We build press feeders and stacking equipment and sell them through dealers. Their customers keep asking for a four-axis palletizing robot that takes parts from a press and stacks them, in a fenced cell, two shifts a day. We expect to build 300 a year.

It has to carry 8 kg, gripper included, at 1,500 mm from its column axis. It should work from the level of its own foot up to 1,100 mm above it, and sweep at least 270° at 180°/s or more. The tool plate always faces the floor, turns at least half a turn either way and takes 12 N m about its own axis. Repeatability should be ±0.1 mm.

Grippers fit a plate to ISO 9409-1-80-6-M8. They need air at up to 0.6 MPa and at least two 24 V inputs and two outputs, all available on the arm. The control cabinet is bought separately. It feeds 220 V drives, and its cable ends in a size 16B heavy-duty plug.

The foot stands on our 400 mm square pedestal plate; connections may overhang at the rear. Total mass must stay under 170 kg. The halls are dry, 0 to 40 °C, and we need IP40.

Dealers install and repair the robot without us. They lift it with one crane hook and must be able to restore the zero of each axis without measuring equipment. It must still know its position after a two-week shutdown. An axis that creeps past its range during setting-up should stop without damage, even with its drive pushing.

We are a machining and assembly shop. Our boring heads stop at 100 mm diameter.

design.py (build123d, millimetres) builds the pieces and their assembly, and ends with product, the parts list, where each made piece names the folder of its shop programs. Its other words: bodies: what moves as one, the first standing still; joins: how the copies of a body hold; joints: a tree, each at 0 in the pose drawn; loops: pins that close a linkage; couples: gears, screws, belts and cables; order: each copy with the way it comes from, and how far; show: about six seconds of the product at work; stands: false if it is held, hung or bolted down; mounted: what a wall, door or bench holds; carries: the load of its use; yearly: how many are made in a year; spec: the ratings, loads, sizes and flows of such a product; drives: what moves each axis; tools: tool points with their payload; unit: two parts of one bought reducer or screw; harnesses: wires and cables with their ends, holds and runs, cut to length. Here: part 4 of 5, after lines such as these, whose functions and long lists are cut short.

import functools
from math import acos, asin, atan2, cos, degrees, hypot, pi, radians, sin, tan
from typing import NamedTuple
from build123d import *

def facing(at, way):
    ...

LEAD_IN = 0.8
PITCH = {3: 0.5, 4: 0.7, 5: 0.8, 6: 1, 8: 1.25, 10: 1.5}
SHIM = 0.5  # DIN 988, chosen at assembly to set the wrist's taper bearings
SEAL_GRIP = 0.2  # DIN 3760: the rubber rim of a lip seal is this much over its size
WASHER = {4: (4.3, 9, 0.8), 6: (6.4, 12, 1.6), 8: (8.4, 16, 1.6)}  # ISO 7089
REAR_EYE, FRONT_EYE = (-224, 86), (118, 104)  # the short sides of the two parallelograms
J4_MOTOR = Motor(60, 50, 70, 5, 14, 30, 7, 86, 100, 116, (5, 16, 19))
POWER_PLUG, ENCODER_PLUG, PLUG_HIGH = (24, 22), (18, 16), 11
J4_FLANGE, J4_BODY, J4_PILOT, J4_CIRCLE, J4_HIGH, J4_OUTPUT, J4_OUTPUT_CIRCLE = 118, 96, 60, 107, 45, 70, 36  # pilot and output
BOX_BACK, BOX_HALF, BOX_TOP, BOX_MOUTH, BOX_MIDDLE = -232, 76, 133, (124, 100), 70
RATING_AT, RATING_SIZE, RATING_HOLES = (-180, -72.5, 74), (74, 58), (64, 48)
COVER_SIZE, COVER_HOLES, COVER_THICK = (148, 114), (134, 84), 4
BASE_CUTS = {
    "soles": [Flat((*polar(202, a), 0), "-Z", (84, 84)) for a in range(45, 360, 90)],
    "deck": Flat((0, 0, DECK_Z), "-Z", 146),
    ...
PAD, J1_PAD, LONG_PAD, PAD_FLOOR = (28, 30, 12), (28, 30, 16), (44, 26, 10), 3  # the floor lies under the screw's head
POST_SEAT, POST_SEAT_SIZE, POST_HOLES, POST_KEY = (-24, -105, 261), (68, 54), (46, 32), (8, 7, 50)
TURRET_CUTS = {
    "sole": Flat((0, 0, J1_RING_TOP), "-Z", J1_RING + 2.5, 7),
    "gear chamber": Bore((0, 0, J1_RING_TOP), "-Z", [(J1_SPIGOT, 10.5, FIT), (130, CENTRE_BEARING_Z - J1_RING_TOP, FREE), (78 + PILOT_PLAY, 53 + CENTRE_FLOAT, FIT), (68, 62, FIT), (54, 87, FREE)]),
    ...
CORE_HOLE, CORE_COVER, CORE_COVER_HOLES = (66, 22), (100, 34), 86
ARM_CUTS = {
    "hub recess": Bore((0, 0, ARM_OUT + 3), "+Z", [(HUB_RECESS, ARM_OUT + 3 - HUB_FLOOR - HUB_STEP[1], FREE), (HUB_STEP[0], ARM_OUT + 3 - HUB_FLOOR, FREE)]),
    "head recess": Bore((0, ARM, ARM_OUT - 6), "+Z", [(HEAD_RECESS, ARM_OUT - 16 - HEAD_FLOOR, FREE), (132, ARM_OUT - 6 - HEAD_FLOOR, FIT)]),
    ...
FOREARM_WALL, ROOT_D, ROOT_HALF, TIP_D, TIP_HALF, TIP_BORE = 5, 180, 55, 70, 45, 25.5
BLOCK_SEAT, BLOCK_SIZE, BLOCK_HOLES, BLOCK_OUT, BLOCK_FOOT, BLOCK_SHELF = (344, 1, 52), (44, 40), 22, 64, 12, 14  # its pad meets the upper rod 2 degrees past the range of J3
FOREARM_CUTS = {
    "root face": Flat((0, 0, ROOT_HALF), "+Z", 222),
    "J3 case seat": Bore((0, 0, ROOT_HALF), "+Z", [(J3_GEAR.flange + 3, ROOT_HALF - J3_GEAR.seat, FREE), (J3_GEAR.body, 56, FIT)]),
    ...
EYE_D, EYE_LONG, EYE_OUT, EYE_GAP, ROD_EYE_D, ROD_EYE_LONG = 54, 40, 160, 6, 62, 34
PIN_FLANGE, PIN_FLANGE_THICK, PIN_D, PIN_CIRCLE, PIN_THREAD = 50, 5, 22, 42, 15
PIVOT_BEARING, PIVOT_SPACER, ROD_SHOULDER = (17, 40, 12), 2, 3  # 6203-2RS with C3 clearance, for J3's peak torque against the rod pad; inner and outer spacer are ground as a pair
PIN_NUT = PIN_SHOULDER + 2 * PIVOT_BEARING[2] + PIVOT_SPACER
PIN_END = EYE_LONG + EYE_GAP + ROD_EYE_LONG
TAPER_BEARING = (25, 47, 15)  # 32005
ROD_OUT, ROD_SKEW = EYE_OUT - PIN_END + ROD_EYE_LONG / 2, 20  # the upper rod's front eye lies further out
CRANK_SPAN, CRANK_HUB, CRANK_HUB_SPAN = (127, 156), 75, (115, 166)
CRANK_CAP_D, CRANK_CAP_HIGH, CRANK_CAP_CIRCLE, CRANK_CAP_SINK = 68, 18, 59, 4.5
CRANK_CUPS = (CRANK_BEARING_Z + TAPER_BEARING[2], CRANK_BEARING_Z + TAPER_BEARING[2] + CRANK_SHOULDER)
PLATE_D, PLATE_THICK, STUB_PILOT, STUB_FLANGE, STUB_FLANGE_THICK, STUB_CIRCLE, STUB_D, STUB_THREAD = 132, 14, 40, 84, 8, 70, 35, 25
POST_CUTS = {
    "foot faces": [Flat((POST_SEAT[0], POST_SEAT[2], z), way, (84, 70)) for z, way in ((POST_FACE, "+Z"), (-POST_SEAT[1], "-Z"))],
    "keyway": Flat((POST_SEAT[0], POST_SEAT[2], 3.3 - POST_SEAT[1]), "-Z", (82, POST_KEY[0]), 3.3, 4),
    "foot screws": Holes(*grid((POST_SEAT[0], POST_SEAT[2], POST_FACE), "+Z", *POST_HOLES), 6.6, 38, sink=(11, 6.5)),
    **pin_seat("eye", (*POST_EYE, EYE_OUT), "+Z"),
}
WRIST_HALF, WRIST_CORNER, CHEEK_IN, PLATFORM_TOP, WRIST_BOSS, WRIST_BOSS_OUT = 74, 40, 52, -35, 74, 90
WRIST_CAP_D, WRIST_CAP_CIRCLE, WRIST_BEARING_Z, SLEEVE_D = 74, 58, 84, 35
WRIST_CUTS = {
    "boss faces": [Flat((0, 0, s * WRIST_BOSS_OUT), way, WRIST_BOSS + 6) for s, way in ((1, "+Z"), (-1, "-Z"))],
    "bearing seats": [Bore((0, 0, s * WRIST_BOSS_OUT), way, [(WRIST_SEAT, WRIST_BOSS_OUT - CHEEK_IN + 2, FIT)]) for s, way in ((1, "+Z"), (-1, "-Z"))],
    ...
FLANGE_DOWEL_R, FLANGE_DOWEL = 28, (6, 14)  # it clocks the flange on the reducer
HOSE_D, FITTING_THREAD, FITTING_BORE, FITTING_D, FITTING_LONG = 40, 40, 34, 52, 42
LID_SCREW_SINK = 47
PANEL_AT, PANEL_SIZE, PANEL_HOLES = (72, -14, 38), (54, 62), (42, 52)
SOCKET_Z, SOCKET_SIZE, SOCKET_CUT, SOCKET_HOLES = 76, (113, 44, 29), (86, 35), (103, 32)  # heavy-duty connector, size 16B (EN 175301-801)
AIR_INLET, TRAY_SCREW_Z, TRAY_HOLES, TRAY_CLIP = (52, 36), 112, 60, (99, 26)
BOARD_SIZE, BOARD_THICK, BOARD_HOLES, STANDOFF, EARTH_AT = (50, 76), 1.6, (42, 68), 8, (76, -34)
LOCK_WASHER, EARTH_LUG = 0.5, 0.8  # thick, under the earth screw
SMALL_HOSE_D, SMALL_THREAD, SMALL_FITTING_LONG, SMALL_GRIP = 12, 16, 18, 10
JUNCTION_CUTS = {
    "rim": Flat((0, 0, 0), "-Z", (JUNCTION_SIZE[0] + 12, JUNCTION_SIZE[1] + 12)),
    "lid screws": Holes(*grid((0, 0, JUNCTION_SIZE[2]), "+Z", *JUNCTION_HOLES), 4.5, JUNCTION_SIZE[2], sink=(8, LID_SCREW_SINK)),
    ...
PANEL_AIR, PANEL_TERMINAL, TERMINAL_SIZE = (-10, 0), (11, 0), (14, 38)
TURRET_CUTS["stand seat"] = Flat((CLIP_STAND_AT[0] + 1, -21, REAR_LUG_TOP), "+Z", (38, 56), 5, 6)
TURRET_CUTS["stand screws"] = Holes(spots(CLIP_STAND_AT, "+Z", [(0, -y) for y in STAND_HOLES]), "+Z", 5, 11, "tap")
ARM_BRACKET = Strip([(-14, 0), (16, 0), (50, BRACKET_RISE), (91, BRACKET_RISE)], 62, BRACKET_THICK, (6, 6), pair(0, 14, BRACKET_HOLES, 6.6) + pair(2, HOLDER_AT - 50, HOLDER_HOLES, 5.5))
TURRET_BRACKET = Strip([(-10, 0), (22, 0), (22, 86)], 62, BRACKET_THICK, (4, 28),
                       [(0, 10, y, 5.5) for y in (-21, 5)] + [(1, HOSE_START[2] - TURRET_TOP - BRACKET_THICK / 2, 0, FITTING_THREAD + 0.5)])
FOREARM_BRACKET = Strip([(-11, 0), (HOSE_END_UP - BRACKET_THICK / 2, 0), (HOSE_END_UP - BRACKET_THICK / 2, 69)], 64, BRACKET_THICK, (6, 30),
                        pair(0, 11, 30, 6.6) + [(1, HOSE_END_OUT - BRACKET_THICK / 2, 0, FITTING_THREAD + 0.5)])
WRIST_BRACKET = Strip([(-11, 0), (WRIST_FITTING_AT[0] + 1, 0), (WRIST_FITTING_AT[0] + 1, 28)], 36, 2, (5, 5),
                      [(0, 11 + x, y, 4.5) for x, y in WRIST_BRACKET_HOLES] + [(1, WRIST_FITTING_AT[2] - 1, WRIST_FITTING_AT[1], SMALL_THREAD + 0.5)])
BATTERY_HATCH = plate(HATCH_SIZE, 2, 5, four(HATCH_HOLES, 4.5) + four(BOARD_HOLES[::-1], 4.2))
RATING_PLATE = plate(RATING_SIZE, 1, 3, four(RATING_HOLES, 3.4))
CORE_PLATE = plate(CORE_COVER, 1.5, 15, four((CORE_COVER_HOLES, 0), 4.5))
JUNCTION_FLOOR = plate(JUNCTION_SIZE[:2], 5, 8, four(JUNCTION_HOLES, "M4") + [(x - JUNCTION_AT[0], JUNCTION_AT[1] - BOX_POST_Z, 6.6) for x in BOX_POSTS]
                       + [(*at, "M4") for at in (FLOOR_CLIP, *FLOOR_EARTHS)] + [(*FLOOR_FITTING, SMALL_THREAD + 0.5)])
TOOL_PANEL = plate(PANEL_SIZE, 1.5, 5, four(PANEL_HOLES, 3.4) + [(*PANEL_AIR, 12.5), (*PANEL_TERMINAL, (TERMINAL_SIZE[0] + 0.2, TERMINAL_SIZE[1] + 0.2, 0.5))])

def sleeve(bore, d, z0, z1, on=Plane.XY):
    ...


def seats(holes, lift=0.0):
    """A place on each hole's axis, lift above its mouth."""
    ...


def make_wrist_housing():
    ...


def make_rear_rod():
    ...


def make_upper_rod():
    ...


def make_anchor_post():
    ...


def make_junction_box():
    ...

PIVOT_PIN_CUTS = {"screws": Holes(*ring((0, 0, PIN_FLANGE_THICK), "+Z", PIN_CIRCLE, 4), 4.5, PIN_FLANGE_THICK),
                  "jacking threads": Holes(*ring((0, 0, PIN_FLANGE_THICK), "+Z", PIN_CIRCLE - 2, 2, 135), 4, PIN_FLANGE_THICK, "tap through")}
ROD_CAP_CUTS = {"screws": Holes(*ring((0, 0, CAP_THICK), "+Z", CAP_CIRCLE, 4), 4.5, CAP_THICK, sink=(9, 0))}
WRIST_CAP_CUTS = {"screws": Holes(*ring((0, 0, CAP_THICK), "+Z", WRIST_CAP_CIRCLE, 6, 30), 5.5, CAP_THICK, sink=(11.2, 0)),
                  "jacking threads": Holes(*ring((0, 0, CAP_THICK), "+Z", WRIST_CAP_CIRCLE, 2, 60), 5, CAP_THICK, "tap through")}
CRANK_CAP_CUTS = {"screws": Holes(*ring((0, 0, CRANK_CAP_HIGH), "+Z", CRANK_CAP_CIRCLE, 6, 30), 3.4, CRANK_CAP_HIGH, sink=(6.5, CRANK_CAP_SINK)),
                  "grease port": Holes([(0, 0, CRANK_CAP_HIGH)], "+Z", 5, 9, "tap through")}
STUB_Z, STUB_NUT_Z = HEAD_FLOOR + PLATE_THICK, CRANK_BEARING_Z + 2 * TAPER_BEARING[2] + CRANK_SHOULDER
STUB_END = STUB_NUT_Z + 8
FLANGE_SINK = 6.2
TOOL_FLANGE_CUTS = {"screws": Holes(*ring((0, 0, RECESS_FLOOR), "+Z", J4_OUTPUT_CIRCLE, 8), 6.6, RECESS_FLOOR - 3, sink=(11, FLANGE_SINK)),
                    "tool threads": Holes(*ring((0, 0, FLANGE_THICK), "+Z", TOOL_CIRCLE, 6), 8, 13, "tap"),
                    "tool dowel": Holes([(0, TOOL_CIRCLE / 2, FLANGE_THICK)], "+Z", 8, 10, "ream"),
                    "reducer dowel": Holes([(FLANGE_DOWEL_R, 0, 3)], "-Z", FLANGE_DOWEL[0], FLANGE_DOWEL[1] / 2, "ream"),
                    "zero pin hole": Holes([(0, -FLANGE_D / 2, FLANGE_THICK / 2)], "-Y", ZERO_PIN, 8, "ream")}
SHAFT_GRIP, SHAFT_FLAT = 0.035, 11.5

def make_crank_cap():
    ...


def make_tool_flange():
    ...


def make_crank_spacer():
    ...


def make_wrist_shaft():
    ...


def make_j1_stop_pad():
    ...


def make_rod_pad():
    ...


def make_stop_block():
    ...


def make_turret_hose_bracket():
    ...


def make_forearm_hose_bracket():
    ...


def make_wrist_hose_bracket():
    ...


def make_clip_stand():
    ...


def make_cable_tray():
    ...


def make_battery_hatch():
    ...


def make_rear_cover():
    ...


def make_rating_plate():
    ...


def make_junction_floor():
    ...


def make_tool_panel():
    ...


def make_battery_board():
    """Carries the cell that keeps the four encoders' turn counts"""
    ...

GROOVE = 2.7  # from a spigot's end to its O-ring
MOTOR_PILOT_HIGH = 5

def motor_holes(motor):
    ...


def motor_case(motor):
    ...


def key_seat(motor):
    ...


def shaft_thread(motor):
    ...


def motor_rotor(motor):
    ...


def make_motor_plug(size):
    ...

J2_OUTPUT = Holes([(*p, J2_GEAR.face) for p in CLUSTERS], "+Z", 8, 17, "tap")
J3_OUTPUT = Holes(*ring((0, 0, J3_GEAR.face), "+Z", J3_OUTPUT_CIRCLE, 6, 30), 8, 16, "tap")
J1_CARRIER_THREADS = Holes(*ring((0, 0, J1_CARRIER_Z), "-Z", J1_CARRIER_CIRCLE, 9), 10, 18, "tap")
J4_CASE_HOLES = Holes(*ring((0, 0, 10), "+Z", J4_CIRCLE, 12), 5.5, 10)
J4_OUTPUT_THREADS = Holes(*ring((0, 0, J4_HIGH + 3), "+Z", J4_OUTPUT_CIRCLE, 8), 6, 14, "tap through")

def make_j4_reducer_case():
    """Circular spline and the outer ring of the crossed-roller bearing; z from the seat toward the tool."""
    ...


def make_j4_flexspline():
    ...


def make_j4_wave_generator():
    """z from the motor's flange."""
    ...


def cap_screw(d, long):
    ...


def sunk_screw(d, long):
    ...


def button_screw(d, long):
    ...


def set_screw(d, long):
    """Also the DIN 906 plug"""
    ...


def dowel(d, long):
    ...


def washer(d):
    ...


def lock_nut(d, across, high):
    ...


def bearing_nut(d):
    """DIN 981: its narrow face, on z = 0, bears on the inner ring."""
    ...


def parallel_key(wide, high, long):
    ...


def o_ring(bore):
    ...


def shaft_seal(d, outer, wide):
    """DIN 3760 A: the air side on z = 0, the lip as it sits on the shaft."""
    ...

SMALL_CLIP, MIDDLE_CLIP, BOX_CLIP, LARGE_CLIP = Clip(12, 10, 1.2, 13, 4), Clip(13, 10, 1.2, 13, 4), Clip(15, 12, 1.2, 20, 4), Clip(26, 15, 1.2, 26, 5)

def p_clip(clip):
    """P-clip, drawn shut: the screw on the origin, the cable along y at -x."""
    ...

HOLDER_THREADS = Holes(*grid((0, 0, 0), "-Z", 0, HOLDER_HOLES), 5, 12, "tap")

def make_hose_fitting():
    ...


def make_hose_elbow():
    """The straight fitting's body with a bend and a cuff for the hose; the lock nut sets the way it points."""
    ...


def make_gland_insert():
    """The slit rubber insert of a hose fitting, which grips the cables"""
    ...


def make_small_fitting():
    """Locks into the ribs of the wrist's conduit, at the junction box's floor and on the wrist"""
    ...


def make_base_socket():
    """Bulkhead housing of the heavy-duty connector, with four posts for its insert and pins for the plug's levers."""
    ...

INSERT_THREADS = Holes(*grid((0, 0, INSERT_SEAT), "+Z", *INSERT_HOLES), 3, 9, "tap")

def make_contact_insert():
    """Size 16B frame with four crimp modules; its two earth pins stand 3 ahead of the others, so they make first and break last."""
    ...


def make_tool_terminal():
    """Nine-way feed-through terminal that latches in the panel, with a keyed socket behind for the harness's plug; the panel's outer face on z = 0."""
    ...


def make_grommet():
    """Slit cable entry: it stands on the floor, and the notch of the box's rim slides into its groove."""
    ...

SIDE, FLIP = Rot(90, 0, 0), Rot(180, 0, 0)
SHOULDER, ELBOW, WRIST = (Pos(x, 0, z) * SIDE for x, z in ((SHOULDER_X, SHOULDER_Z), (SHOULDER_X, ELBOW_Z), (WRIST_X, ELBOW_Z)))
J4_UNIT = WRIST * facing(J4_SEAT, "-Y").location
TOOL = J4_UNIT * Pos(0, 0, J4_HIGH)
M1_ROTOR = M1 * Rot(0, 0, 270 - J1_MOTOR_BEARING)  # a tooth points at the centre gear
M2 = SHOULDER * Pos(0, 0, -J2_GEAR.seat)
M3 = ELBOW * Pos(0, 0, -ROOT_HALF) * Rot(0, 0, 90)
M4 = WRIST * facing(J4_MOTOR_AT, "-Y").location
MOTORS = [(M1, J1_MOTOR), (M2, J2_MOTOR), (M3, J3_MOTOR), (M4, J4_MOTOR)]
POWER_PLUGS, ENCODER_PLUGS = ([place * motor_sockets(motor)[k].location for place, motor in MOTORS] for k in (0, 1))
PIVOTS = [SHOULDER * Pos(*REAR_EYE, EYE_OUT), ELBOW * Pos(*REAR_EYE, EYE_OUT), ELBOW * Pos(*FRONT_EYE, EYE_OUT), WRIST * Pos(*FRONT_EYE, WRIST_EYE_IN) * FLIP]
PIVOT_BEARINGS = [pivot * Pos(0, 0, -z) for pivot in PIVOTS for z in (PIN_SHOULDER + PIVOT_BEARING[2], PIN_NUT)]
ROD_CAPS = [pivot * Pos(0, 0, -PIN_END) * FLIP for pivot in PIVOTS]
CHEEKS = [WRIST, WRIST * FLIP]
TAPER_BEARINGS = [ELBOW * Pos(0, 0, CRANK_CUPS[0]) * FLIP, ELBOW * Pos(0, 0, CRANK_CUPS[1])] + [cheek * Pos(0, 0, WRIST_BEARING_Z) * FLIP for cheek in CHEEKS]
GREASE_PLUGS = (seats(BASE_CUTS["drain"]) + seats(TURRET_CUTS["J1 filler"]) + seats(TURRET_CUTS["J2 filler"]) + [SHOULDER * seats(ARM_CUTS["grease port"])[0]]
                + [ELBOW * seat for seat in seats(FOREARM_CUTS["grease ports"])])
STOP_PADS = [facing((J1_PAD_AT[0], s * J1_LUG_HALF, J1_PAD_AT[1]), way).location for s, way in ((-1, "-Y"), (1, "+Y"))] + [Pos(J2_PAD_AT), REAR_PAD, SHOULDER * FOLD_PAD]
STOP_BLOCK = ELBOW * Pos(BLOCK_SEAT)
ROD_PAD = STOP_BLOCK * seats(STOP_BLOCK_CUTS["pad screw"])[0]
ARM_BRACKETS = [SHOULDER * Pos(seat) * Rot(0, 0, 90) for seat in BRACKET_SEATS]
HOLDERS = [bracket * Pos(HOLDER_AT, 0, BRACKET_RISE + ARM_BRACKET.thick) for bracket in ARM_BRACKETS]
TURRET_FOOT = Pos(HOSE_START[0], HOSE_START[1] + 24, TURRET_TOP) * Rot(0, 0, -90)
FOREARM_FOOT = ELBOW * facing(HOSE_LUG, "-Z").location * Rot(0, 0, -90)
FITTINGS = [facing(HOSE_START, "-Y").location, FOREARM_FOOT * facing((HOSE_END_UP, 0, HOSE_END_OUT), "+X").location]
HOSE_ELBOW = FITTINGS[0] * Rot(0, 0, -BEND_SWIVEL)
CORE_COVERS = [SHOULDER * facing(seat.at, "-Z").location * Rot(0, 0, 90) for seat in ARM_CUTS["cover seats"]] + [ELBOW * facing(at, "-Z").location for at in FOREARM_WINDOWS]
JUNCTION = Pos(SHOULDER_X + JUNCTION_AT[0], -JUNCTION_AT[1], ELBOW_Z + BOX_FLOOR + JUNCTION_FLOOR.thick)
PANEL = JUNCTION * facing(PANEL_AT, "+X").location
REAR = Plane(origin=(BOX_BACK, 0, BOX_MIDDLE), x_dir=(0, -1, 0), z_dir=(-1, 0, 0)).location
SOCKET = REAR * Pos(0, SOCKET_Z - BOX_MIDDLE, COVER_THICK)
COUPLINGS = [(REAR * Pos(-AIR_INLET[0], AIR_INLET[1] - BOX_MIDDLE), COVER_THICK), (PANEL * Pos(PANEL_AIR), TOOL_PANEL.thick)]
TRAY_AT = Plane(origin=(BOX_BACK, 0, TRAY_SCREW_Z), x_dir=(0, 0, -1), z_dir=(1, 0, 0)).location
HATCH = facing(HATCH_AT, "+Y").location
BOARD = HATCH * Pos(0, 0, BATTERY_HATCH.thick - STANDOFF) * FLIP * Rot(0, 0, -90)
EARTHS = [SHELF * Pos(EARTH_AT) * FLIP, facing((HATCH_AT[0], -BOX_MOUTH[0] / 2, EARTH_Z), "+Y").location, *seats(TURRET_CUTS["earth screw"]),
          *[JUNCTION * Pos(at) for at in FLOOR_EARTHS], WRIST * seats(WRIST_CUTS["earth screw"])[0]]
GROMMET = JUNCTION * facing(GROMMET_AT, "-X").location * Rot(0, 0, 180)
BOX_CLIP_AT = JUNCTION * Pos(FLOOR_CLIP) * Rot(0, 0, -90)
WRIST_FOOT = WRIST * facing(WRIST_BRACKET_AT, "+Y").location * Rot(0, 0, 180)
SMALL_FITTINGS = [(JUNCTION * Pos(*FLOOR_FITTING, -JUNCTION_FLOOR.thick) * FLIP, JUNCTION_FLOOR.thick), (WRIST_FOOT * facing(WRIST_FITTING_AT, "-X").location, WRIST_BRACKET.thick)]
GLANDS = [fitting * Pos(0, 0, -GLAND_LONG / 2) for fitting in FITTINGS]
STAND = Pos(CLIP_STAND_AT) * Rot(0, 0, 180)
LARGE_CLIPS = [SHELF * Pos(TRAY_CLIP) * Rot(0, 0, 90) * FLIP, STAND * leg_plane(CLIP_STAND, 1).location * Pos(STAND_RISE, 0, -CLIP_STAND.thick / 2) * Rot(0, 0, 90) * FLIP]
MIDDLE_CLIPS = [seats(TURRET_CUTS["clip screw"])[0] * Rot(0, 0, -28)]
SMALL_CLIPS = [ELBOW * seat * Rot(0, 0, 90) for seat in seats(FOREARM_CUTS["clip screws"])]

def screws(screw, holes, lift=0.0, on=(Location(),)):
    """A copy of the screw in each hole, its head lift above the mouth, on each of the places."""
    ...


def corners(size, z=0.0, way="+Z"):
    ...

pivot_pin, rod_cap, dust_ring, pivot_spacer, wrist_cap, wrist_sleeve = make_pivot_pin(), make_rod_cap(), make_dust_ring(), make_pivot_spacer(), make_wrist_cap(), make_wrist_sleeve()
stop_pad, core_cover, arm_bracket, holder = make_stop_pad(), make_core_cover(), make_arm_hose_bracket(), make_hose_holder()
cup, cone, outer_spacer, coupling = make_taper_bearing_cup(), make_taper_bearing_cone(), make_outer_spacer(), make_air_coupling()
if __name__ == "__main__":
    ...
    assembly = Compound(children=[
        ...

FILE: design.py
        ELBOW * Pos(0, 0, CRANK_HUB_SPAN[0] + LEAD_IN) * shaft_seal(STUB_D, TAPER_BEARING[1] + SEAL_GRIP, 7),  # Crank seal-1
        *[place * cup for place in TAPER_BEARINGS],  # Taper bearing cup
        *[place * cone for place in TAPER_BEARINGS],  # Taper bearing cone
        *[place * FLIP * sleeve(37, TAPER_BEARING[1] - 0.2, 0, SHIM) for place in TAPER_BEARINGS[2:]],  # Bearing shim
        ELBOW * Pos(0, 0, CRANK_CUPS[0]) * make_crank_spacer(),  # Crank spacer-1
        ELBOW * Pos(0, 0, STUB_NUT_Z) * bearing_nut(STUB_THREAD),  # Stub nut-1
        ELBOW * Pos(0, 0, CRANK_HUB_SPAN[1]) * make_crank_cap(),  # Crank cap-1
        *screws(cap_screw(3, 20), CRANK_CAP_CUTS["screws"], CRANK_HUB_SPAN[1] - CRANK_CAP_SINK, [ELBOW]),  # Crank cap screw
        ELBOW * Pos(0, 0, CRANK_HUB_SPAN[1] + CRANK_CAP_HIGH - 3) * set_screw(5, 6),  # Crank grease screw-1
        SIDE * make_anchor_post(),  # Anchor post-1
        facing(TURRET_CUTS["post keyway"].at, "-Y").location * parallel_key(*POST_KEY),  # Post key-1
        *screws(cap_screw(6, 40), POST_CUTS["foot screws"], -6.5, [SIDE]),  # Post screw
        SHOULDER * Pos(*REAR_EYE, ROD_OUT) * Rot(0, 0, 90) * make_rear_rod(),  # Rear rod-1
        ELBOW * Pos(*FRONT_EYE, ROD_OUT) * make_upper_rod(),  # Upper rod-1
        *[pivot * pivot_pin for pivot in PIVOTS],  # Pivot pin
        *screws(cap_screw(4, 16), PIVOT_PIN_CUTS["screws"], on=PIVOTS),  # Pin screw
        *[pivot * Pos(0, 0, -EYE_LONG - EYE_GAP) * dust_ring for pivot in PIVOTS],  # Dust ring
        *[place * sleeve(PIVOT_BEARING[0], 24.4, 0, PIVOT_BEARING[2]) for place in PIVOT_BEARINGS],  # Pivot bearing inner ring
        *[place * sleeve(24.5, PIVOT_BEARING[1], 0, PIVOT_BEARING[2]) for place in PIVOT_BEARINGS],  # Pivot bearing outer ring
        *[pivot * Pos(0, 0, PIVOT_BEARING[2] - PIN_NUT) * pivot_spacer for pivot in PIVOTS],  # Pivot spacer
        *[pivot * Pos(0, 0, PIVOT_BEARING[2] - PIN_NUT) * outer_spacer for pivot in PIVOTS],  # Outer spacer
        *[pivot * Pos(0, 0, -PIN_NUT) * FLIP * bearing_nut(PIN_THREAD) for pivot in PIVOTS],  # Pivot nut
        *[place * rod_cap for place in ROD_CAPS],  # Rod cap
        *screws(sunk_screw(4, 16), ROD_CAP_CUTS["screws"], on=ROD_CAPS),  # Rod cap screw
        WRIST * make_wrist_housing(),  # Wrist housing-1
        WRIST * make_wrist_shaft(),  # Wrist shaft-1
        WRIST * facing((0, SHAFT_FLAT + 16, 0), "+Y").location * set_screw(8, 16),  # Shaft set screw-1
        *[cheek * Pos(0, 0, TIP_HALF) * wrist_sleeve for cheek in CHEEKS],  # Wrist sleeve
        *[cheek * Pos(0, 0, CHEEK_IN + 3) * shaft_seal(SLEEVE_D, TAPER_BEARING[1] + SEAL_GRIP, 7) for cheek in CHEEKS],  # Wrist seal
        *[cheek * Pos(0, 0, WRIST_BOSS_OUT) * wrist_cap for cheek in CHEEKS],  # Wrist cap
        *screws(sunk_screw(5, 16), WRIST_CAP_CUTS["screws"], WRIST_BOSS_OUT, CHEEKS),  # Wrist cap screw
        J4_UNIT * make_j4_reducer_case(),  # J4 reducer case-1
        J4_UNIT * make_j4_flexspline(),  # J4 flexspline-1
        J4_UNIT * Pos(0, 0, GROOVE - 5.5) * o_ring(J4_PILOT - 3),  # J4 case O-ring-1
        *screws(cap_screw(5, 20), J4_CASE_HOLES, on=[J4_UNIT]),  # J4 case screw
        M4 * motor_case(J4_MOTOR),  # J4 motor-1
        M4 * motor_rotor(J4_MOTOR),  # J4 rotor-1
        M4 * Pos(0, 0, MOTOR_PILOT_HIGH - GROOVE) * o_ring(J4_MOTOR.pilot - 3),  # J4 motor O-ring-1
        M4 * key_seat(J4_MOTOR).location * parallel_key(5, 5, 16),  # J4 key-1
        M4 * make_j4_wave_generator(),  # J4 wave generator-1
        M4 * Pos(0, 0, 30.5) * sleeve(4.3, 16, 0, 1.2),  # Wave generator washer-1
        M4 * Pos(0, 0, 31.7) * cap_screw(4, 10),  # Wave generator screw-1
        *screws(cap_screw(5, 16), motor_holes(J4_MOTOR), on=[M4]),  # J4 motor screw
        TOOL * make_tool_flange(),  # Tool flange-1
        *screws(cap_screw(6, 16), TOOL_FLANGE_CUTS["screws"], -FLANGE_SINK, [TOOL]),  # Flange screw
        TOOL * Pos(FLANGE_DOWEL_R, 0, 2 - FLANGE_DOWEL[1] / 2) * dowel(*FLANGE_DOWEL),  # Flange dowel-1
        *[place * set_screw(10, 8) for place in GREASE_PLUGS],  # Grease plug
        *[place * make_j1_stop_pad() for place in STOP_PADS[:2]],  # J1 stop pad
        *[place * stop_pad for place in STOP_PADS[2:]],  # Stop pad
        STOP_BLOCK * make_stop_block(),  # Stop block-1
        *screws(cap_screw(6, 25), FOREARM_CUTS["block screws"], BLOCK_FOOT, [ELBOW]),  # Block screw
        ROD_PAD * make_rod_pad(),  # Rod pad-1
        *[place * Pos(0, 0, PAD_FLOOR) * button_screw(5, 12) for place in (*STOP_PADS, ROD_PAD)],  # Pad screw
        *[place * core_cover for place in CORE_COVERS],  # Core cover
        *screws(button_screw(4, 10), corners((CORE_COVER_HOLES, 0), CORE_PLATE.thick), on=CORE_COVERS),  # Core cover screw
        *[place * arm_bracket for place in ARM_BRACKETS],  # Arm hose bracket
        *screws(washer(6), ARM_CUTS["bracket screws"], ARM_BRACKET.thick, [SHOULDER]),  # Bracket washer
        *screws(cap_screw(6, 16), ARM_CUTS["bracket screws"], ARM_BRACKET.thick + WASHER[6][2], [SHOULDER]),  # Bracket screw
        *[place * holder for place in HOLDERS],  # Hose holder
        *screws(cap_screw(5, 14), HOLDER_THREADS, ARM_BRACKET.thick, HOLDERS),  # Holder screw
        TURRET_FOOT * make_turret_hose_bracket(),  # Turret hose bracket-1
        STAND * make_clip_stand(),  # Clip stand-1
        *[screw for name in ("bracket screws", "stand screws") for screw in screws(cap_screw(5, 12), TURRET_CUTS[name], TURRET_BRACKET.thick)],  # Deck screw
        FOREARM_FOOT * make_forearm_hose_bracket(),  # Forearm hose bracket-1
        *screws(cap_screw(6, 16), FOREARM_CUTS["bracket screws"], FOREARM_BRACKET.thick, [ELBOW]),  # Bracket screw
        HOSE_ELBOW * make_hose_elbow(),  # Hose elbow-1
        FITTINGS[1] * make_hose_fitting(),  # Hose fitting-1
        *[place * Pos(0, 0, -TURRET_BRACKET.thick) * FLIP * lock_nut(FITTING_THREAD, 46, 5) for place in FITTINGS],  # Fitting nut
        JUNCTION * Pos(0, 0, -JUNCTION_FLOOR.thick) * make_junction_floor(),  # Junction floor-1
        *screws(cap_screw(6, 16), FOREARM_CUTS["box screws"], JUNCTION_FLOOR.thick, [ELBOW]),  # Bracket screw
        JUNCTION * make_junction_box(),  # Junction box-1
        *screws(cap_screw(4, 50), JUNCTION_CUTS["lid screws"], -LID_SCREW_SINK, [JUNCTION]),  # Box screw
        GROMMET * make_grommet(),  # Grommet-1
        *[place * make_gland_insert() for place in GLANDS],  # Gland insert
        WRIST_FOOT * make_wrist_hose_bracket(),  # Wrist hose bracket-1
        *screws(cap_screw(4, 10), WRIST_CUTS["bracket screws"], WRIST_BRACKET.thick, [WRIST]),  # Wrist bracket screw
        *[place * make_small_fitting() for place, _ in SMALL_FITTINGS],  # Small fitting
        *[place * Pos(0, 0, -thick) * FLIP * lock_nut(SMALL_THREAD, 19, 3) for place, thick in SMALL_FITTINGS],  # Small fitting nut
        BOX_CLIP_AT * p_clip(BOX_CLIP),  # Box clip-1
        PANEL * make_tool_panel(),  # Tool panel-1
        *screws(button_screw(3, 8), corners(PANEL_HOLES, TOOL_PANEL.thick), on=[PANEL]),  # Panel screw
        PANEL * Pos(*PANEL_TERMINAL, TOOL_PANEL.thick) * make_tool_terminal(),  # Tool terminal-1
        *[place * Pos(0, 0, thick) * coupling for place, thick in COUPLINGS],  # Air coupling
        *[place * FLIP * lock_nut(12, 15, 2.5) for place, _ in COUPLINGS],  # Coupling nut
        facing(RATING_AT, "-Y").location * make_rating_plate(),  # Rating plate-1
        *screws(button_screw(3, 6), BASE_CUTS["plate screws"], RATING_PLATE.thick),  # Plate screw

        REAR * make_rear_cover(),  # Rear cover-1
        *screws(cap_screw(5, 12), BASE_CUTS["cover screws"], COVER_THICK),  # Cover screw
        SOCKET * make_base_socket(),  # Base socket-1
        SOCKET * make_contact_insert(),  # Contact insert-1
        *screws(cap_screw(3, 10), INSERT_THREADS, 3, [SOCKET]),  # Insert screw
        *screws(cap_screw(4, 10), corners(SOCKET_HOLES, 5), on=[SOCKET]),  # Socket screw
        TRAY_AT * make_cable_tray(),  # Cable tray-1
        *screws(cap_screw(4, 8), corners((TRAY_HOLES, 0), COVER_THICK), on=[REAR * Pos(0, TRAY_SCREW_Z - BOX_MIDDLE)]),  # Tray screw
        *[place * sleeve(4.3, 8, 0, LOCK_WASHER) for place in EARTHS],  # Earth lock washer
        *[place * Pos(0, 0, LOCK_WASHER + EARTH_LUG) * cap_screw(4, 6) for place in EARTHS],  # Earth screw
        HATCH * make_battery_hatch(),  # Battery hatch-1
        *screws(button_screw(4, 10), BASE_CUTS["hatch screws"], BATTERY_HATCH.thick),  # Hatch screw
        *screws(sleeve(3, 4.2, 0, STANDOFF), corners(BOARD_HOLES, -STANDOFF), on=[BOARD]),  # Standoff
        BOARD * make_battery_board(),  # Battery board-1
        *screws(button_screw(3, 6), corners(BOARD_HOLES, BOARD_THICK), on=[BOARD]),  # Board screw
        *[place * make_motor_plug(POWER_PLUG) for place in POWER_PLUGS],  # Power plug
        *[place * make_motor_plug(ENCODER_PLUG) for place in ENCODER_PLUGS],  # Encoder plug
        *[place * p_clip(LARGE_CLIP) for place in LARGE_CLIPS],  # Large clip
        *[place * Pos(0, 0, 2 * LARGE_CLIP.thick) * cap_screw(5, 8) for place in LARGE_CLIPS],  # Large clip screw
        *[place * p_clip(MIDDLE_CLIP) for place in MIDDLE_CLIPS],  # Middle clip
        *[place * p_clip(SMALL_CLIP) for place in SMALL_CLIPS],  # Small clip
        *[place * Pos(0, 0, 2 * SMALL_CLIP.thick) * cap_screw(4, 10) for place in (*MIDDLE_CLIPS, *SMALL_CLIPS, BOX_CLIP_AT)],  # Clip screw
    ])


def copies(name, last, first=1):
    return [f"{name}-{k}" for k in range(first, last + 1)]


def one(*names):
    return [f"{name}-1" for name in names]


def share(name, each, k):
    """The k-th set, counted from 1, of a piece whose copies come in sets."""
    return copies(name, each * k, each * (k - 1) + 1)


def point(place, *local):
    return [round(v, 3) for v in (place * Pos(*local or (0, 0, 0))).position]


def heading(place, *local):
    return [round(v, 4) for v in (place * Pos(*local or (0, 0, 1))).position - place.position]


def tapped(holes):
    return [{"male": False, "d": holes.d, "pitch": PITCH[holes.d], "from": point(seat), "to": point(seat, 0, 0, -holes.depth)} for seat in seats(holes)]


def thread(male, d, pitch, z0, z1):
    return [{"male": male, "d": d, "pitch": pitch, "from": [0, 0, z0], "to": [0, 0, z1]}]


def unit(name, material, finish, grams, **more):
    return {"bought": name, "material": material, "finish": finish, "grams": grams, **more}


RED, BLACK, AMBER = "#e8141e paint", "#1f1f21 paint", "#b8651b plastic"
MADE = [  # the irons are EN-GJL-250 and EN-GJS-500-7; the A356 castings come from the foundry heat treated to T6, which has no step of its own
    ("cast iron", BLACK, ["Base"]),
    ("ductile iron", RED, ["Turret"]),
    ("ductile iron", BLACK, ["Anchor post", "Upper rod"]),
    ("aluminium A356", RED, ["Lower arm", "Forearm", "Wrist housing"]),
    ("aluminium A356", BLACK, ["Bell crank", "Rear rod"]),
    ("aluminium A356", "#38383b paint", ["Junction box"]),
    ("alloy steel 42CrMo4", "blackened steel", ["Pivot pin", "Elbow stub", "Wrist shaft"]),
    ("steel C45", "blackened steel", ["Cable tube", "Pivot spacer", "Outer spacer", "Crank spacer", "Wrist sleeve", "Pinion end disc"]),
    ("aluminium 7075-T6", "aluminium", ["Elbow plate"]),
    ("aluminium 7075-T6", BLACK, ["Tool flange"]),
    ("case-hardening steel 16MnCr5", "ground steel", ["J1 pinion"]),
    ("aluminium 6061-T6", BLACK, ["Rod cap", "Wrist cap", "Crank cap", "Stop block"]),
    ("acetal (POM)", "black plastic", ["Dust ring", "Tube liner"]),
    ("TPU", AMBER, ["J1 stop pad", "Stop pad", "Rod pad"]),
    ("structural steel S355", BLACK, ["Arm hose bracket", "Turret hose bracket", "Forearm hose bracket", "Wrist hose bracket", "Clip stand", "Rear cover"]),
    ("steel DC01", BLACK, ["Tool panel", "Battery hatch", "Base floor"]),
    ("steel DC01", RED, ["Core cover"]),
    ("structural steel S355", "zinc steel", ["Cable tray"]),
    ("aluminium 5052-H32", BLACK, ["Junction floor"]),
    ("aluminium 5052-H32", "#38383b paint", ["Rating plate"]),
    ("FR4", "green", ["Battery board"]),
]
STANDARD = {  # screws at the reducers are class 12.9; all but the earth screws go in with thread locker, which is a join only where the thread turns or plugs a port
    "ISO4762 M10x35": ["J1 carrier screw"], "ISO4762 M10x50": ["J1 case screw"], "ISO4762 M8x40": ["J2 case screw"], "ISO4762 M8x30": ["J2 output screw"],
    "ISO4762 M8x35": ["J3 output screw"], "ISO4762 M8x25": ["Motor screw"], "ISO4762 M6x35": ["J3 case screw"], "ISO4762 M6x50": ["Input gear screw"],
    "ISO4762 M6x40": ["Post screw"], "ISO4762 M6x25": ["Block screw"], "ISO4762 M6x20": ["Stub screw"], "ISO10642 M6x16": ["Pinion screw"],
    "ISO4762 M6x16": ["Bracket screw", "Flange screw"], "ISO4762 M5x20": ["J4 case screw"], "ISO4762 M5x16": ["J4 motor screw"], "ISO4762 M5x14": ["Tube screw", "Holder screw"],
    "ISO4762 M5x12": ["Deck screw", "Cover screw"], "ISO7380 M5x12": ["Pad screw"], "ISO4762 M4x50": ["Box screw"],
    "ISO4762 M3x20": ["Crank cap screw"], "ISO4762 M4x16": ["Pin screw"], "ISO4762 M4x10": ["Clip screw", "Wave generator screw", "Socket screw", "Wrist bracket screw"], "ISO4762 M4x8": ["Tray screw"],
    "ISO4762 M5x8": ["Large clip screw"], "ISO4762 M3x10": ["Insert screw"],
    "ISO4762 M4x6": ["Earth screw"], "ISO10642 M4x16": ["Rod cap screw"], "ISO10642 M5x16": ["Wrist cap screw"], "ISO7380 M4x10": ["Core cover screw", "Hatch screw", "Floor screw"],
    "ISO7380 M3x8": ["Panel screw"], "ISO7380 M3x6": ["Plate screw", "Board screw"], "ISO4026 M8x16": ["Shaft set screw"], "ISO4026 M5x6": ["Crank grease screw"],
    "ISO7089 M8": ["J2 output washer"], "ISO7089 M6": ["Bracket washer"], "STANDOFF M3x8": ["Standoff"], "BEARING 6203": ["Pivot bearing inner ring", "Pivot bearing outer ring"],
    "ORING 169x2": ["J1 case O-ring"], "ORING 147x2": ["J1 carrier O-ring"], "ORING 157x2": ["J2 case O-ring"], "ORING 137x2": ["J2 carrier O-ring"], "ORING 129x2": ["J3 case O-ring"],
    "ORING 115x2": ["J3 carrier O-ring"], "ORING 92x2": ["Motor O-ring"], "ORING 57x2": ["J4 case O-ring"], "ORING 49x2": ["Tube O-ring"], "ORING 47x2": ["J4 motor O-ring"],
    "ORING 11x2": ["Drain O-ring"], "ORING 9x2": ["Screw O-ring"],
}
SERVOS = [("1.5 kW, 100 frame, 4.77 N m, 3000 rpm", 4500, 1500), ("1.6 kW, 110 frame, 7.5 N m, 2000 to 3000 rpm", 6000, 1900),
          ("750 W, 100 frame, 2.39 N m, 3000 to 6000 rpm", 3100, 1100), ("200 W, 60 frame, 0.64 N m, 3000 to 6000 rpm", 1050, 300)]
J1_UNIT = "hollow two-stage cycloidal reducer, size 50C, 32.54 to 1, 490 N m, with centre gear, main bearings and output seal"
J2_UNIT = "two-stage cycloidal reducer, size 190, 81 to 1, 490 N m, with input gear, main bearings and output seal"
J3_UNIT = "two-stage cycloidal reducer, size 160, 121 to 1, 245 N m, with input gear, main bearings and output seal"
J4_REDUCER = "strain wave reducer unit, size 20, 80 to 1, 34 N m, with crossed roller bearing"
PIECES = {name: {"folder": name.lower().replace(" ", "_"), "material": material, "finish": finish} for material, finish, names in MADE for name in names}
PIECES["Pivot pin"]["threads"] = thread(True, PIN_THREAD, 1, 0.5 - PIN_NUT, -PIN_END)
PIECES["Elbow stub"]["threads"] = thread(True, STUB_THREAD, 1.5, STUB_NUT_Z - 0.5, STUB_END)
PIECES |= {name: {"bought": size} for size, names in STANDARD.items() for name in names}
for plated in ("J2 output screw", "J2 output washer", "J3 output screw", "Stub screw", "Post screw", "Block screw", "Bracket screw", "Bracket washer", "J4 case screw", "Pin screw", "Rod cap screw",
               "Wrist cap screw", "Crank cap screw", "Plate screw", "Panel screw", "Holder screw", "Earth screw"):
    PIECES[plated]["finish"] = "zinc steel"
for axis, ((rating, case_grams, rotor_grams), (_, servo)) in enumerate(zip(SERVOS, MOTORS), 1):
    sold_as = f"AC servo motor 220 V {rating}, with 24 V spring brake and 17-bit multi-turn encoder"
    PIECES[f"J{axis} motor"] = unit(sold_as, "aluminium", BLACK, case_grams)
    PIECES[f"J{axis} rotor"] = unit(sold_as, "steel", "bright steel", rotor_grams, threads=tapped(shaft_thread(servo)))
PIECES |= {
    "J1 reducer case": unit(J1_UNIT, "hardened steel", "bright steel", 6000),
    "J1 reducer carrier": unit(J1_UNIT, "hardened steel", "ground steel", 7300, threads=tapped(J1_CARRIER_THREADS)),
    "J1 centre gear": unit(J1_UNIT, "hardened steel", "ground steel", 1400),
    "J2 reducer case": unit(J2_UNIT, "hardened steel", "bright steel", 4000),
    "J2 reducer carrier": unit(J2_UNIT, "hardened steel", "ground steel", 5500, threads=tapped(J2_OUTPUT)),
    "J2 input gear": unit(J2_UNIT, "hardened steel", "ground steel", 370),
    "J3 reducer case": unit(J3_UNIT, "hardened steel", "bright steel", 2200),
    "J3 reducer carrier": unit(J3_UNIT, "hardened steel", "ground steel", 3100, threads=tapped(J3_OUTPUT)),
    "J3 input gear": unit(J3_UNIT, "hardened steel", "ground steel", 330),
    "J4 reducer case": unit(J4_REDUCER, "steel", "bright steel", 1200),
    "J4 flexspline": unit(J4_REDUCER, "steel", "ground steel", 560, threads=tapped(J4_OUTPUT_THREADS)),
    "J4 wave generator": unit(J4_REDUCER, "steel", "ground steel", 170),
    "Centre bearing inner ring": unit("thin section bearing 60 x 78 x 10, radial, 11.4 kN", "bearing steel", "ground steel", 43),
    "Centre bearing outer ring": unit("thin section bearing 60 x 78 x 10, radial, 11.4 kN", "bearing steel", "ground steel", 60),
    "Taper bearing cup": unit("taper roller bearing 32005, 25 x 47 x 15", "bearing steel 100Cr6", "ground steel", 36),
    "Taper bearing cone": unit("taper roller bearing 32005, 25 x 47 x 15", "bearing steel 100Cr6", "ground steel", 74),
    "Bearing shim": unit("shim ring DIN988 37 x 47 x 0.5, steel", "steel", "bright steel", 2.5),
    "Tube seal": unit("rotary shaft seal 50 x 68 x 8, type A, nbr", "rubber", "black rubber", 36),
    "Input seal": unit("rotary shaft seal 35 x 52 x 7, type A, fkm", "rubber", "black rubber", 18),
    "Wrist seal": unit("rotary shaft seal 35 x 47 x 7, type A, nbr", "rubber", "black rubber", 12),
    "Crank seal": unit("rotary shaft seal 35 x 47 x 7, type A, nbr", "rubber", "black rubber", 12),
    "Seal washer": unit("flat sealing ring DIN 7603 6 x 10 x 1, copper, for M6", "copper", "copper", 0.4),
    "Flange dowel": unit("dowel pin ISO8734 6 x 14, hardened steel", "hardened steel", "ground steel", 3.1),
    "Motor key": unit("parallel key DIN6885 A 6 x 6 x 25, steel C45", "steel C45", "bright steel", 6.7),
    "J4 key": unit("parallel key DIN6885 A 5 x 5 x 16, steel C45", "steel C45", "bright steel", 2.9),
    "Post key": unit("parallel key DIN6885 A 8 x 7 x 50, steel C45", "steel C45", "bright steel", 21),
    "Earth lock washer": unit("serrated lock washer DIN6798 A 4.3", "spring steel", "zinc steel", 0.1),
    "Wave generator washer": unit("large or penny washer M4, 16 x 1.2, zinc steel", "steel", "zinc steel", 1.8),
    "Pivot nut": unit("slotted bearing lock nut DIN981 KM2, M15x1, 25 x 5", "steel", "bright steel", 10, threads=thread(False, PIN_THREAD, 1, 0, 5)),
    "Stub nut": unit("slotted bearing lock nut DIN981 KM5, M25x1.5, 38 x 7", "steel", "bright steel", 28, threads=thread(False, STUB_THREAD, 1.5, 0, 7)),
    "Grease plug": unit("taper screw plug DIN906 M10x1, steel, hexagon socket 5", "mild steel S235", "zinc steel", 3.9, threads=thread(True, 10, 1, 0, -8)),
    "Hose holder": unit("split slide guide for 40 mm conduit, with foot", "PA6", "black plastic", 85, threads=tapped(HOLDER_THREADS)),
    "Hose fitting": unit("fitting for 40 mm conduit, M40 x 1.5, with strain relief", "PA6", "black plastic", 45, threads=thread(True, FITTING_THREAD, 1.5, 0, -11)),
    "Hose elbow": unit("elbow fitting for 40 mm conduit, M40 x 1.5, with strain relief", "PA6", "black plastic", 115, threads=thread(True, FITTING_THREAD, 1.5, 0, -11)),
    "Fitting nut": unit("hex lock nut M40x1.5, 46 across flats, 5 high", "brass", "nickel", 24, threads=thread(False, FITTING_THREAD, 1.5, 0, 5)),
    "Air coupling": unit("push-in bulkhead union for 6 mm tube, M12x1, 10 bar", "brass", "nickel", 22, threads=thread(True, 12, 1, 0, -14)),
    "Coupling nut": unit("hex lock nut M12x1, 15 across flats, 2.5 high", "brass", "nickel", 1.7, threads=thread(False, 12, 1, 0, 2.5)),
    "Tool terminal": unit("pluggable feed-through terminal block, 9-way, 3.81 pitch, 160 V 8 A", "PA6", "green plastic", 16),
    "Grommet": unit("slit rubber cable entry for a 26 notch, 16 bore", "rubber", "black rubber", 5),
    "Gland insert": unit("slit rubber strain relief insert for an M40 fitting, 19 bore", "rubber", "black rubber", 10),
    "Small fitting": unit("fitting for 12 mm conduit, M16 x 1.5", "PA6", "black plastic", 5, threads=thread(True, SMALL_THREAD, 1.5, 0, -10)),
    "Small fitting nut": unit("hex lock nut M16x1.5, 19 across flats, 3 high", "brass", "nickel", 2.8, threads=thread(False, SMALL_THREAD, 1.5, 0, 3)),
    "Base socket": unit("heavy-duty connector bulkhead housing, size 16B", "aluminium", BLACK, 110, threads=tapped(INSERT_THREADS)),
    "Contact insert": unit("heavy-duty modular insert, size 16B, 400 V, leading earth, with earth bar; crimp modules 2 x (3 x 40 A + 4 x 10 A), 8 x 16 A, 36 x 4 A", "PC", "grey plastic", 110),
    "Power plug": unit("servo power and brake plug, 6 pins and screen, leading earth, 500 V 20 A, keyed", "PA6", "black plastic", 14),
    "Encoder plug": unit("servo encoder plug, 6 pins and screen, keyed", "PA6", "black plastic", 7),
    "Large clip": unit("nylon P-clip 26 mm, 15 wide, M5, black", "PA6", "black plastic", 4, flexible=True),
    "Box clip": unit("nylon P-clip 15 mm, 12 wide, M4, black", "PA6", "black plastic", 1.6, flexible=True),
    "Middle clip": unit("nylon P-clip 13 mm, 10 wide, M4, black", "PA6", "black plastic", 0.9, flexible=True),
    "Small clip": unit("nylon P-clip 12 mm, 10 wide, M4, black", "PA6", "black plastic", 0.9, flexible=True),
}


def pin_side(k):
    return [f"Pivot pin-{k}", f"Pivot spacer-{k}", f"Pivot nut-{k}", *share("Pin screw", 4, k), *share("Pivot bearing inner ring", 2, k)]


def rod_side(k):
    return [f"Rod cap-{k}", f"Dust ring-{k}", f"Outer spacer-{k}", *share("Rod cap screw", 4, k), *share("Pivot bearing outer ring", 2, k)]


def plugs(k):
    return [f"Power plug-{k}", f"Encoder plug-{k}"]


def earth(k):
    return [f"Earth lock washer-{k}", f"Earth screw-{k}"]


def stator(k):
    return [f"J{k} motor-1", f"Motor O-ring-{k}", *share("Motor screw", 4, k), *plugs(k)]


TURRET_PADS = copies("J1 stop pad", 2) + copies("Stop pad", 2)
BODIES = {
    "base": ["Base-1"],
    "turret": [*one("Turret", "J1 reducer case", "J1 case O-ring", "Centre bearing outer ring", "Tube seal", "J2 reducer case", "J2 case O-ring", "Input seal", "Anchor post", "Post key",
                    "Turret hose bracket", "Clip stand", "Hose elbow", "Fitting nut", "Gland insert", "Middle clip", "Clip screw"), "Large clip-2", "Large clip screw-2", *earth(3), *stator(1), *stator(2), *pin_side(1),
               *copies("J1 case screw", 8), *copies("J2 case screw", 16), *copies("Post screw", 4), *copies("Grease plug", 3, 2), *TURRET_PADS, *copies("Pad screw", 4), *copies("Deck screw", 4)],
    "lower arm": [*one("Lower arm", "J2 reducer carrier", "J2 carrier O-ring", "J3 reducer carrier", "J3 carrier O-ring", "Elbow plate", "Elbow stub", "Crank spacer", "Stub nut"), "Grease plug-4",
                  *copies("J2 output washer", 12), *copies("J2 output screw", 12), *copies("J3 output screw", 6), *copies("Stub screw", 8), *copies("Taper bearing cone", 2), *copies("Core cover", 2),
                  *copies("Screw O-ring", 18), *copies("Core cover screw", 4), *copies("Arm hose bracket", 2), *copies("Bracket washer", 4), *copies("Bracket screw", 4),
                  *copies("Hose holder", 2), *copies("Holder screw", 4), "Stop pad-3", "Pad screw-5"],
    "forearm": [*one("Forearm", "J3 reducer case", "J3 case O-ring", "Wrist shaft", "Shaft set screw", "Stop block", "Rod pad", "Forearm hose bracket", "Junction floor", "Junction box", "Grommet",
                     "Tool panel", "Tool terminal"), "Input seal-2", "Pad screw-6", "Hose fitting-1", "Fitting nut-2", "Air coupling-2", "Coupling nut-2", *stator(3), *copies("J3 case screw", 12),
                *copies("Wrist sleeve", 2), *copies("Taper bearing cone", 4, 3), *copies("Grease plug", 6, 5), *copies("Block screw", 2), *copies("Core cover", 4, 3), *copies("Core cover screw", 8, 5),
                *copies("Bracket screw", 8, 5), *copies("Box screw", 4), *copies("Panel screw", 4), *copies("Small clip", 2), *copies("Clip screw", 3, 2),
                *one("Small fitting", "Small fitting nut", "Box clip"), "Clip screw-4", "Gland insert-2", *earth(4), *earth(5)],
    "wrist": [*one("Wrist housing", "J4 reducer case", "J4 case O-ring", "J4 motor", "J4 motor O-ring", "Wrist hose bracket"), "Small fitting-2", "Small fitting nut-2",
              *copies("Wrist bracket screw", 2), *earth(6), *plugs(4), *pin_side(4), *copies("Wrist seal", 2),
              *copies("Taper bearing cup", 4, 3), *copies("Bearing shim", 2), *copies("Wrist cap", 2), *copies("Wrist cap screw", 12), *copies("J4 case screw", 12), *copies("J4 motor screw", 4)],
    "flange": [*one("Tool flange", "J4 flexspline", "Flange dowel"), *copies("Flange screw", 8)],
    "crank": [*one("Bell crank", "Crank seal", "Crank cap", "Crank grease screw"), *copies("Taper bearing cup", 2), *copies("Crank cap screw", 6), *pin_side(2), *pin_side(3)],
    "rear rod": ["Rear rod-1", *rod_side(1), *rod_side(2)],
    "upper rod": ["Upper rod-1", *rod_side(3), *rod_side(4)],
    "centre gear": one("J1 centre gear", "Centre bearing inner ring"),
    "J1 rotor": one("J1 rotor", "J1 pinion", "Motor key", "Pinion end disc", "Pinion screw"),
    "J2 rotor": [*one("J2 rotor", "J2 input gear", "Seal washer", "Input gear screw"), "Motor key-2"],
    "J3 rotor": [*one("J3 rotor", "J3 input gear"), "Seal washer-2", "Input gear screw-2", "Motor key-3"],
    "J4 rotor": one("J4 rotor", "J4 wave generator", "J4 key", "Wave generator washer", "Wave generator screw"),
}
PRESSED = [
    ("Tube seal-1", "Turret-1"), ("Centre bearing inner ring-1", "J1 centre gear-1"), ("Input seal-1", "Turret-1"), ("Input seal-2", "Forearm-1"),
    ("Crank seal-1", "Bell crank-1"), ("Wrist shaft-1", "Forearm-1"), ("Flange dowel-1", "J4 flexspline-1"), *[(seal, "Wrist housing-1") for seal in copies("Wrist seal", 2)],
    *[(cup, "Bell crank-1") for cup in copies("Taper bearing cup", 2)], *[(cone, "Wrist shaft-1") for cone in copies("Taper bearing cone", 4, 3)],
    *[(f"Pivot bearing outer ring-{k}", "Rear rod-1" if k < 5 else "Upper rod-1") for k in range(1, 9)], *[(f"Dust ring-{k}", "Rear rod-1" if k < 3 else "Upper rod-1") for k in range(1, 5)],
    *[(standoff, "Battery hatch-1") for standoff in copies("Standoff", 4)],
    *[(liner, "Cable tube-1") for liner in copies("Tube liner", 2)], ("Gland insert-1", "Hose elbow-1"), ("Gland insert-2", "Hose fitting-1"),
    *[(plug, f"J{k} motor-1") for k in range(1, 5) for plug in plugs(k)],  # the plugs latch on their sockets
]
LOCKED = [
    ("Stub nut-1", "Elbow stub-1"), ("Crank grease screw-1", "Crank cap-1"), *zip(copies("Pivot nut", 4), copies("Pivot pin", 4)),
    *zip(["Pinion screw-1", *copies("Input gear screw", 2), "Wave generator screw-1"], one("J1 rotor", "J2 rotor", "J3 rotor", "J4 rotor")),
]
SNAPPED = [("Tool terminal-1", "Tool panel-1"), *[(liner, "Cable tube-1") for liner in copies("Tube liner", 2)]]
UP, DOWN, NEAR, FAR, FRONT, BACK = [0, 0, 1], [0, 0, -1], [0, -1, 0], [0, 1, 0], [1, 0, 0], [-1, 0, 0]


def steps(way, travel, *sets):
    """One step for each copy, or list of copies, all from the same way."""
    return [{"put": names if isinstance(names, list) else [names], "from": way, "travel": travel} for names in sets]


def aside(name, first, *rest):
    return {"group": name, "steps": [{"put": first}, *[step for more in rest for step in more]]}


def servo_group(k, place, key, seal, *on_shaft):
    return aside(f"J{k} servo", one(f"J{k} motor", f"J{k} rotor"), steps(heading(place, 1, 0, 0), 20, key), steps(heading(place), 150, seal, *on_shaft))


def reducer_group(k):
    return aside(f"J{k} reducer", one(f"J{k} reducer case", f"J{k} reducer carrier"), steps(FAR, 30, f"J{k} case O-ring-1"), steps(NEAR, 20, f"J{k} carrier O-ring-1"))


def pin_steps(k):
    return steps(heading(PIVOTS[k - 1]), 90, f"Pivot pin-{k}") + steps(heading(PIVOTS[k - 1]), 25, share("Pin screw", 4, k))


def eye_steps(k):
    return steps(heading(ROD_CAPS[k - 1]), 35, f"Pivot nut-{k}", f"Rod cap-{k}", share("Rod cap screw", 4, k))


def rod_group(name, *eyes):
    """The bearings are pressed into a rod on the bench, by their outer rings."""
    fitted = []
    for k in eyes:
        first, second = ([f"Pivot bearing {part} ring-{n}" for part in ("inner", "outer")] for n in (2 * k - 1, 2 * k))
        fitted += [steps(heading(ROD_CAPS[k - 1]), 35, first, f"Outer spacer-{k}", f"Pivot spacer-{k}", second), steps(heading(PIVOTS[k - 1]), 10, f"Dust ring-{k}")]
    return aside(name.lower(), one(name), *fitted)


def taper(k):
    return [f"Taper bearing cup-{k}", f"Taper bearing cone-{k}"]


ORDER = [
    # The centre gear comes loose with its reducer. It stands with its sun's end on the anvil, and the bearing is pressed to the shoulder by its inner ring.
    aside("centre gear", ["J1 centre gear-1"], steps(UP, 60, one("Centre bearing inner ring", "Centre bearing outer ring"))),
    aside("J1 reducer", one("J1 reducer case", "J1 reducer carrier"), steps(DOWN, 20, "J1 carrier O-ring-1", "Tube O-ring-1"), steps(UP, 60, "J1 case O-ring-1")),
    aside("base", ["Base-1"], steps(UP, 20, "Drain O-ring-1")),
    # The turret lies sole up. The centre gear is turned through the motor's seat as the reducer comes down, until its sun meshes.
    aside("pedestal", ["Turret-1"], steps(DOWN, 130, "Tube seal-1", "@centre gear", "@J1 reducer", copies("J1 case screw", 8), "@base"),
          steps(DOWN, 300, copies("J1 carrier screw", 9), "Cable tube-1", copies("Tube screw", 4), "Tube liner-1"), steps(UP, 90, "Tube liner-2"), steps(FAR, 20, "Grease plug-1")),
    {"put": ["@pedestal"]},
    servo_group(1, M1_ROTOR, "Motor key-1", "Motor O-ring-1", "J1 pinion-1", "Pinion end disc-1", "Pinion screw-1"),
    *steps(UP, 300, "@J1 servo", share("Motor screw", 4, 1), "Grease plug-2"),
    *steps(UP, 100, "Clip stand-1", copies("Deck screw", 4, 3), "Turret hose bracket-1", copies("Deck screw", 2)),
    *steps(NEAR, 30, "Hose elbow-1"), *steps(FAR, 12, "Fitting nut-1"),
    reducer_group(2), *steps(NEAR, 80, "@J2 reducer", copies("J2 case screw", 16)),
    servo_group(2, M2, "Motor key-2", "Motor O-ring-2", "J2 input gear-1", "Seal washer-1", "Input gear screw-1"),
    *steps(FAR, 170, "Input seal-1", *earth(3), "@J2 servo", share("Motor screw", 4, 2), "Grease plug-3"),
    *[step for k, (pad, place) in enumerate(zip(TURRET_PADS, STOP_PADS), 1) for step in steps(heading(place), 30, pad, f"Pad screw-{k}")],
    aside("lower arm", ["Lower arm-1"], steps(FAR, 60, copies("Screw O-ring", 18), copies("Core cover", 2), copies("Core cover screw", 4)), steps(heading(STOP_PADS[4]), 30, "Stop pad-3", "Pad screw-5")),
    *steps(NEAR, 100, "@lower arm", copies("J2 output washer", 12), copies("J2 output screw", 12), "Grease plug-4"),
    reducer_group(3), servo_group(3, M3, "Motor key-3", "Motor O-ring-3", "J3 input gear-1", "Seal washer-2", "Input gear screw-2"),
    aside("J4 reducer", one("J4 reducer case", "J4 flexspline"), steps(UP, 20, "J4 case O-ring-1"), steps(DOWN, 20, "Flange dowel-1")),
    servo_group(4, M4, "J4 key-1", "J4 motor O-ring-1", "J4 wave generator-1", "Wave generator washer-1", "Wave generator screw-1"),
    aside("wrist", ["Wrist housing-1"], steps(DOWN, 70, "@J4 reducer", copies("J4 case screw", 12), "Tool flange-1", copies("Flange screw", 8)),
          steps(UP, 200, *earth(6), "@J4 servo", copies("J4 motor screw", 4))),
    # A stepped drift pushes each wrist seal, air side first, over its sleeve's lead-in. The cone is pressed home by its own ring, and the cup then slides in by hand.
    aside("forearm", ["Forearm-1"], steps(FRONT, 100, "@wrist"), steps(FAR, 190, "Wrist shaft-1"), steps(UP, 40, "Shaft set screw-1"),
          *[steps(heading(cheek), 50, f"Wrist sleeve-{k}", f"Wrist seal-{k}", *taper(k + 2)[::-1], f"Bearing shim-{k}", f"Wrist cap-{k}", share("Wrist cap screw", 6, k)) for k, cheek in enumerate(CHEEKS, 1)],
          steps(NEAR, 80, "@J3 reducer", copies("J3 case screw", 12), "Stop block-1", copies("Block screw", 2)), steps(UP, 30, "Rod pad-1", "Pad screw-6"),
          steps(FAR, 170, "Input seal-2", copies("Grease plug", 6, 5), "@J3 servo", share("Motor screw", 4, 3), copies("Core cover", 4, 3), copies("Core cover screw", 8, 5))),
    *steps(FAR, 120, "@forearm"), *steps(NEAR, 60, "Elbow plate-1", copies("J3 output screw", 6), "Elbow stub-1", copies("Stub screw", 8)),
    aside("crank", ["Bell crank-1"], steps(FAR, 50, *taper(1), "Crank seal-1"), steps(NEAR, 50, "Taper bearing cup-2")),
    *steps(NEAR, 70, "@crank", "Crank spacer-1", "Taper bearing cone-2", "Stub nut-1", "Crank cap-1", copies("Crank cap screw", 6), "Crank grease screw-1"),
    *steps(NEAR, 60, "Post key-1", "Anchor post-1", copies("Post screw", 4)),
    rod_group("Rear rod", 1, 2), *pin_steps(1), *pin_steps(2), *steps(FAR, 45, "@rear rod"), *eye_steps(1), *eye_steps(2),
    rod_group("Upper rod", 3, 4), *pin_steps(4),
    {"put": ["@upper rod"], "turn": {"at": point(PIVOTS[3]), "axis": FAR, "angle": 12}, "from": NEAR, "travel": 60},
    *pin_steps(3), *eye_steps(3), *eye_steps(4),
    *[aside(f"holder {k}", [f"Arm hose bracket-{k}"], steps(NEAR, 20, f"Hose holder-{k}"), steps(FAR, 20, share("Holder screw", 2, k))) for k in (1, 2)],
    *steps(NEAR, 40, "@holder 1", "@holder 2", copies("Bracket washer", 4), copies("Bracket screw", 4)),
    aside("hose end", ["Forearm hose bracket-1"], steps(UP, 20, "Hose fitting-1"), steps(DOWN, 20, "Fitting nut-2")),
    *steps(FAR, 100, "@hose end", copies("Bracket screw", 6, 5)),
    aside("junction floor", ["Junction floor-1"], steps(DOWN, 20, "Small fitting-1"), steps(UP, 20, "Small fitting nut-1", *earth(4), *earth(5))),
    *steps(UP, 100, "@junction floor", copies("Bracket screw", 8, 7)),
    aside("conduit end", ["Wrist hose bracket-1"], steps(FRONT, 30, "Small fitting-2"), steps(BACK, 20, "Small fitting nut-2")),
    *steps(UP, 60, "@conduit end", copies("Wrist bracket screw", 2)),
    aside("tray", ["Cable tray-1"], steps(DOWN, 40, *earth(1), "Large clip-1", "Large clip screw-1")),
    aside("rear cover", ["Rear cover-1"], steps(BACK, 40, "Air coupling-1", "Base socket-1", copies("Socket screw", 4), "Contact insert-1", copies("Insert screw", 4)),
          steps(FRONT, 40, "Coupling nut-1", "@tray"), steps(BACK, 30, copies("Tray screw", 2))),
    *steps(FAR, 150, *earth(2)),
    *steps(BACK, 130, "@rear cover", copies("Cover screw", 4)), *steps(NEAR, 20, "Rating plate-1", copies("Plate screw", 4)),
    *steps(BACK, 30, "Large clip-2", "Large clip screw-2"), *steps(FAR, 20, "Middle clip-1", "Clip screw-1", "Gland insert-1"), *steps(DOWN, 20, "Gland insert-2"),
    *steps(UP, 20, "Box clip-1", copies("Small clip", 2), copies("Clip screw", 4, 2), "Grommet-1"),
    *[step for k, place in enumerate(POWER_PLUGS, 1) for step in steps(heading(place), 10, plugs(k))],
    *steps(UP, 100, "Junction box-1", copies("Box screw", 4)),
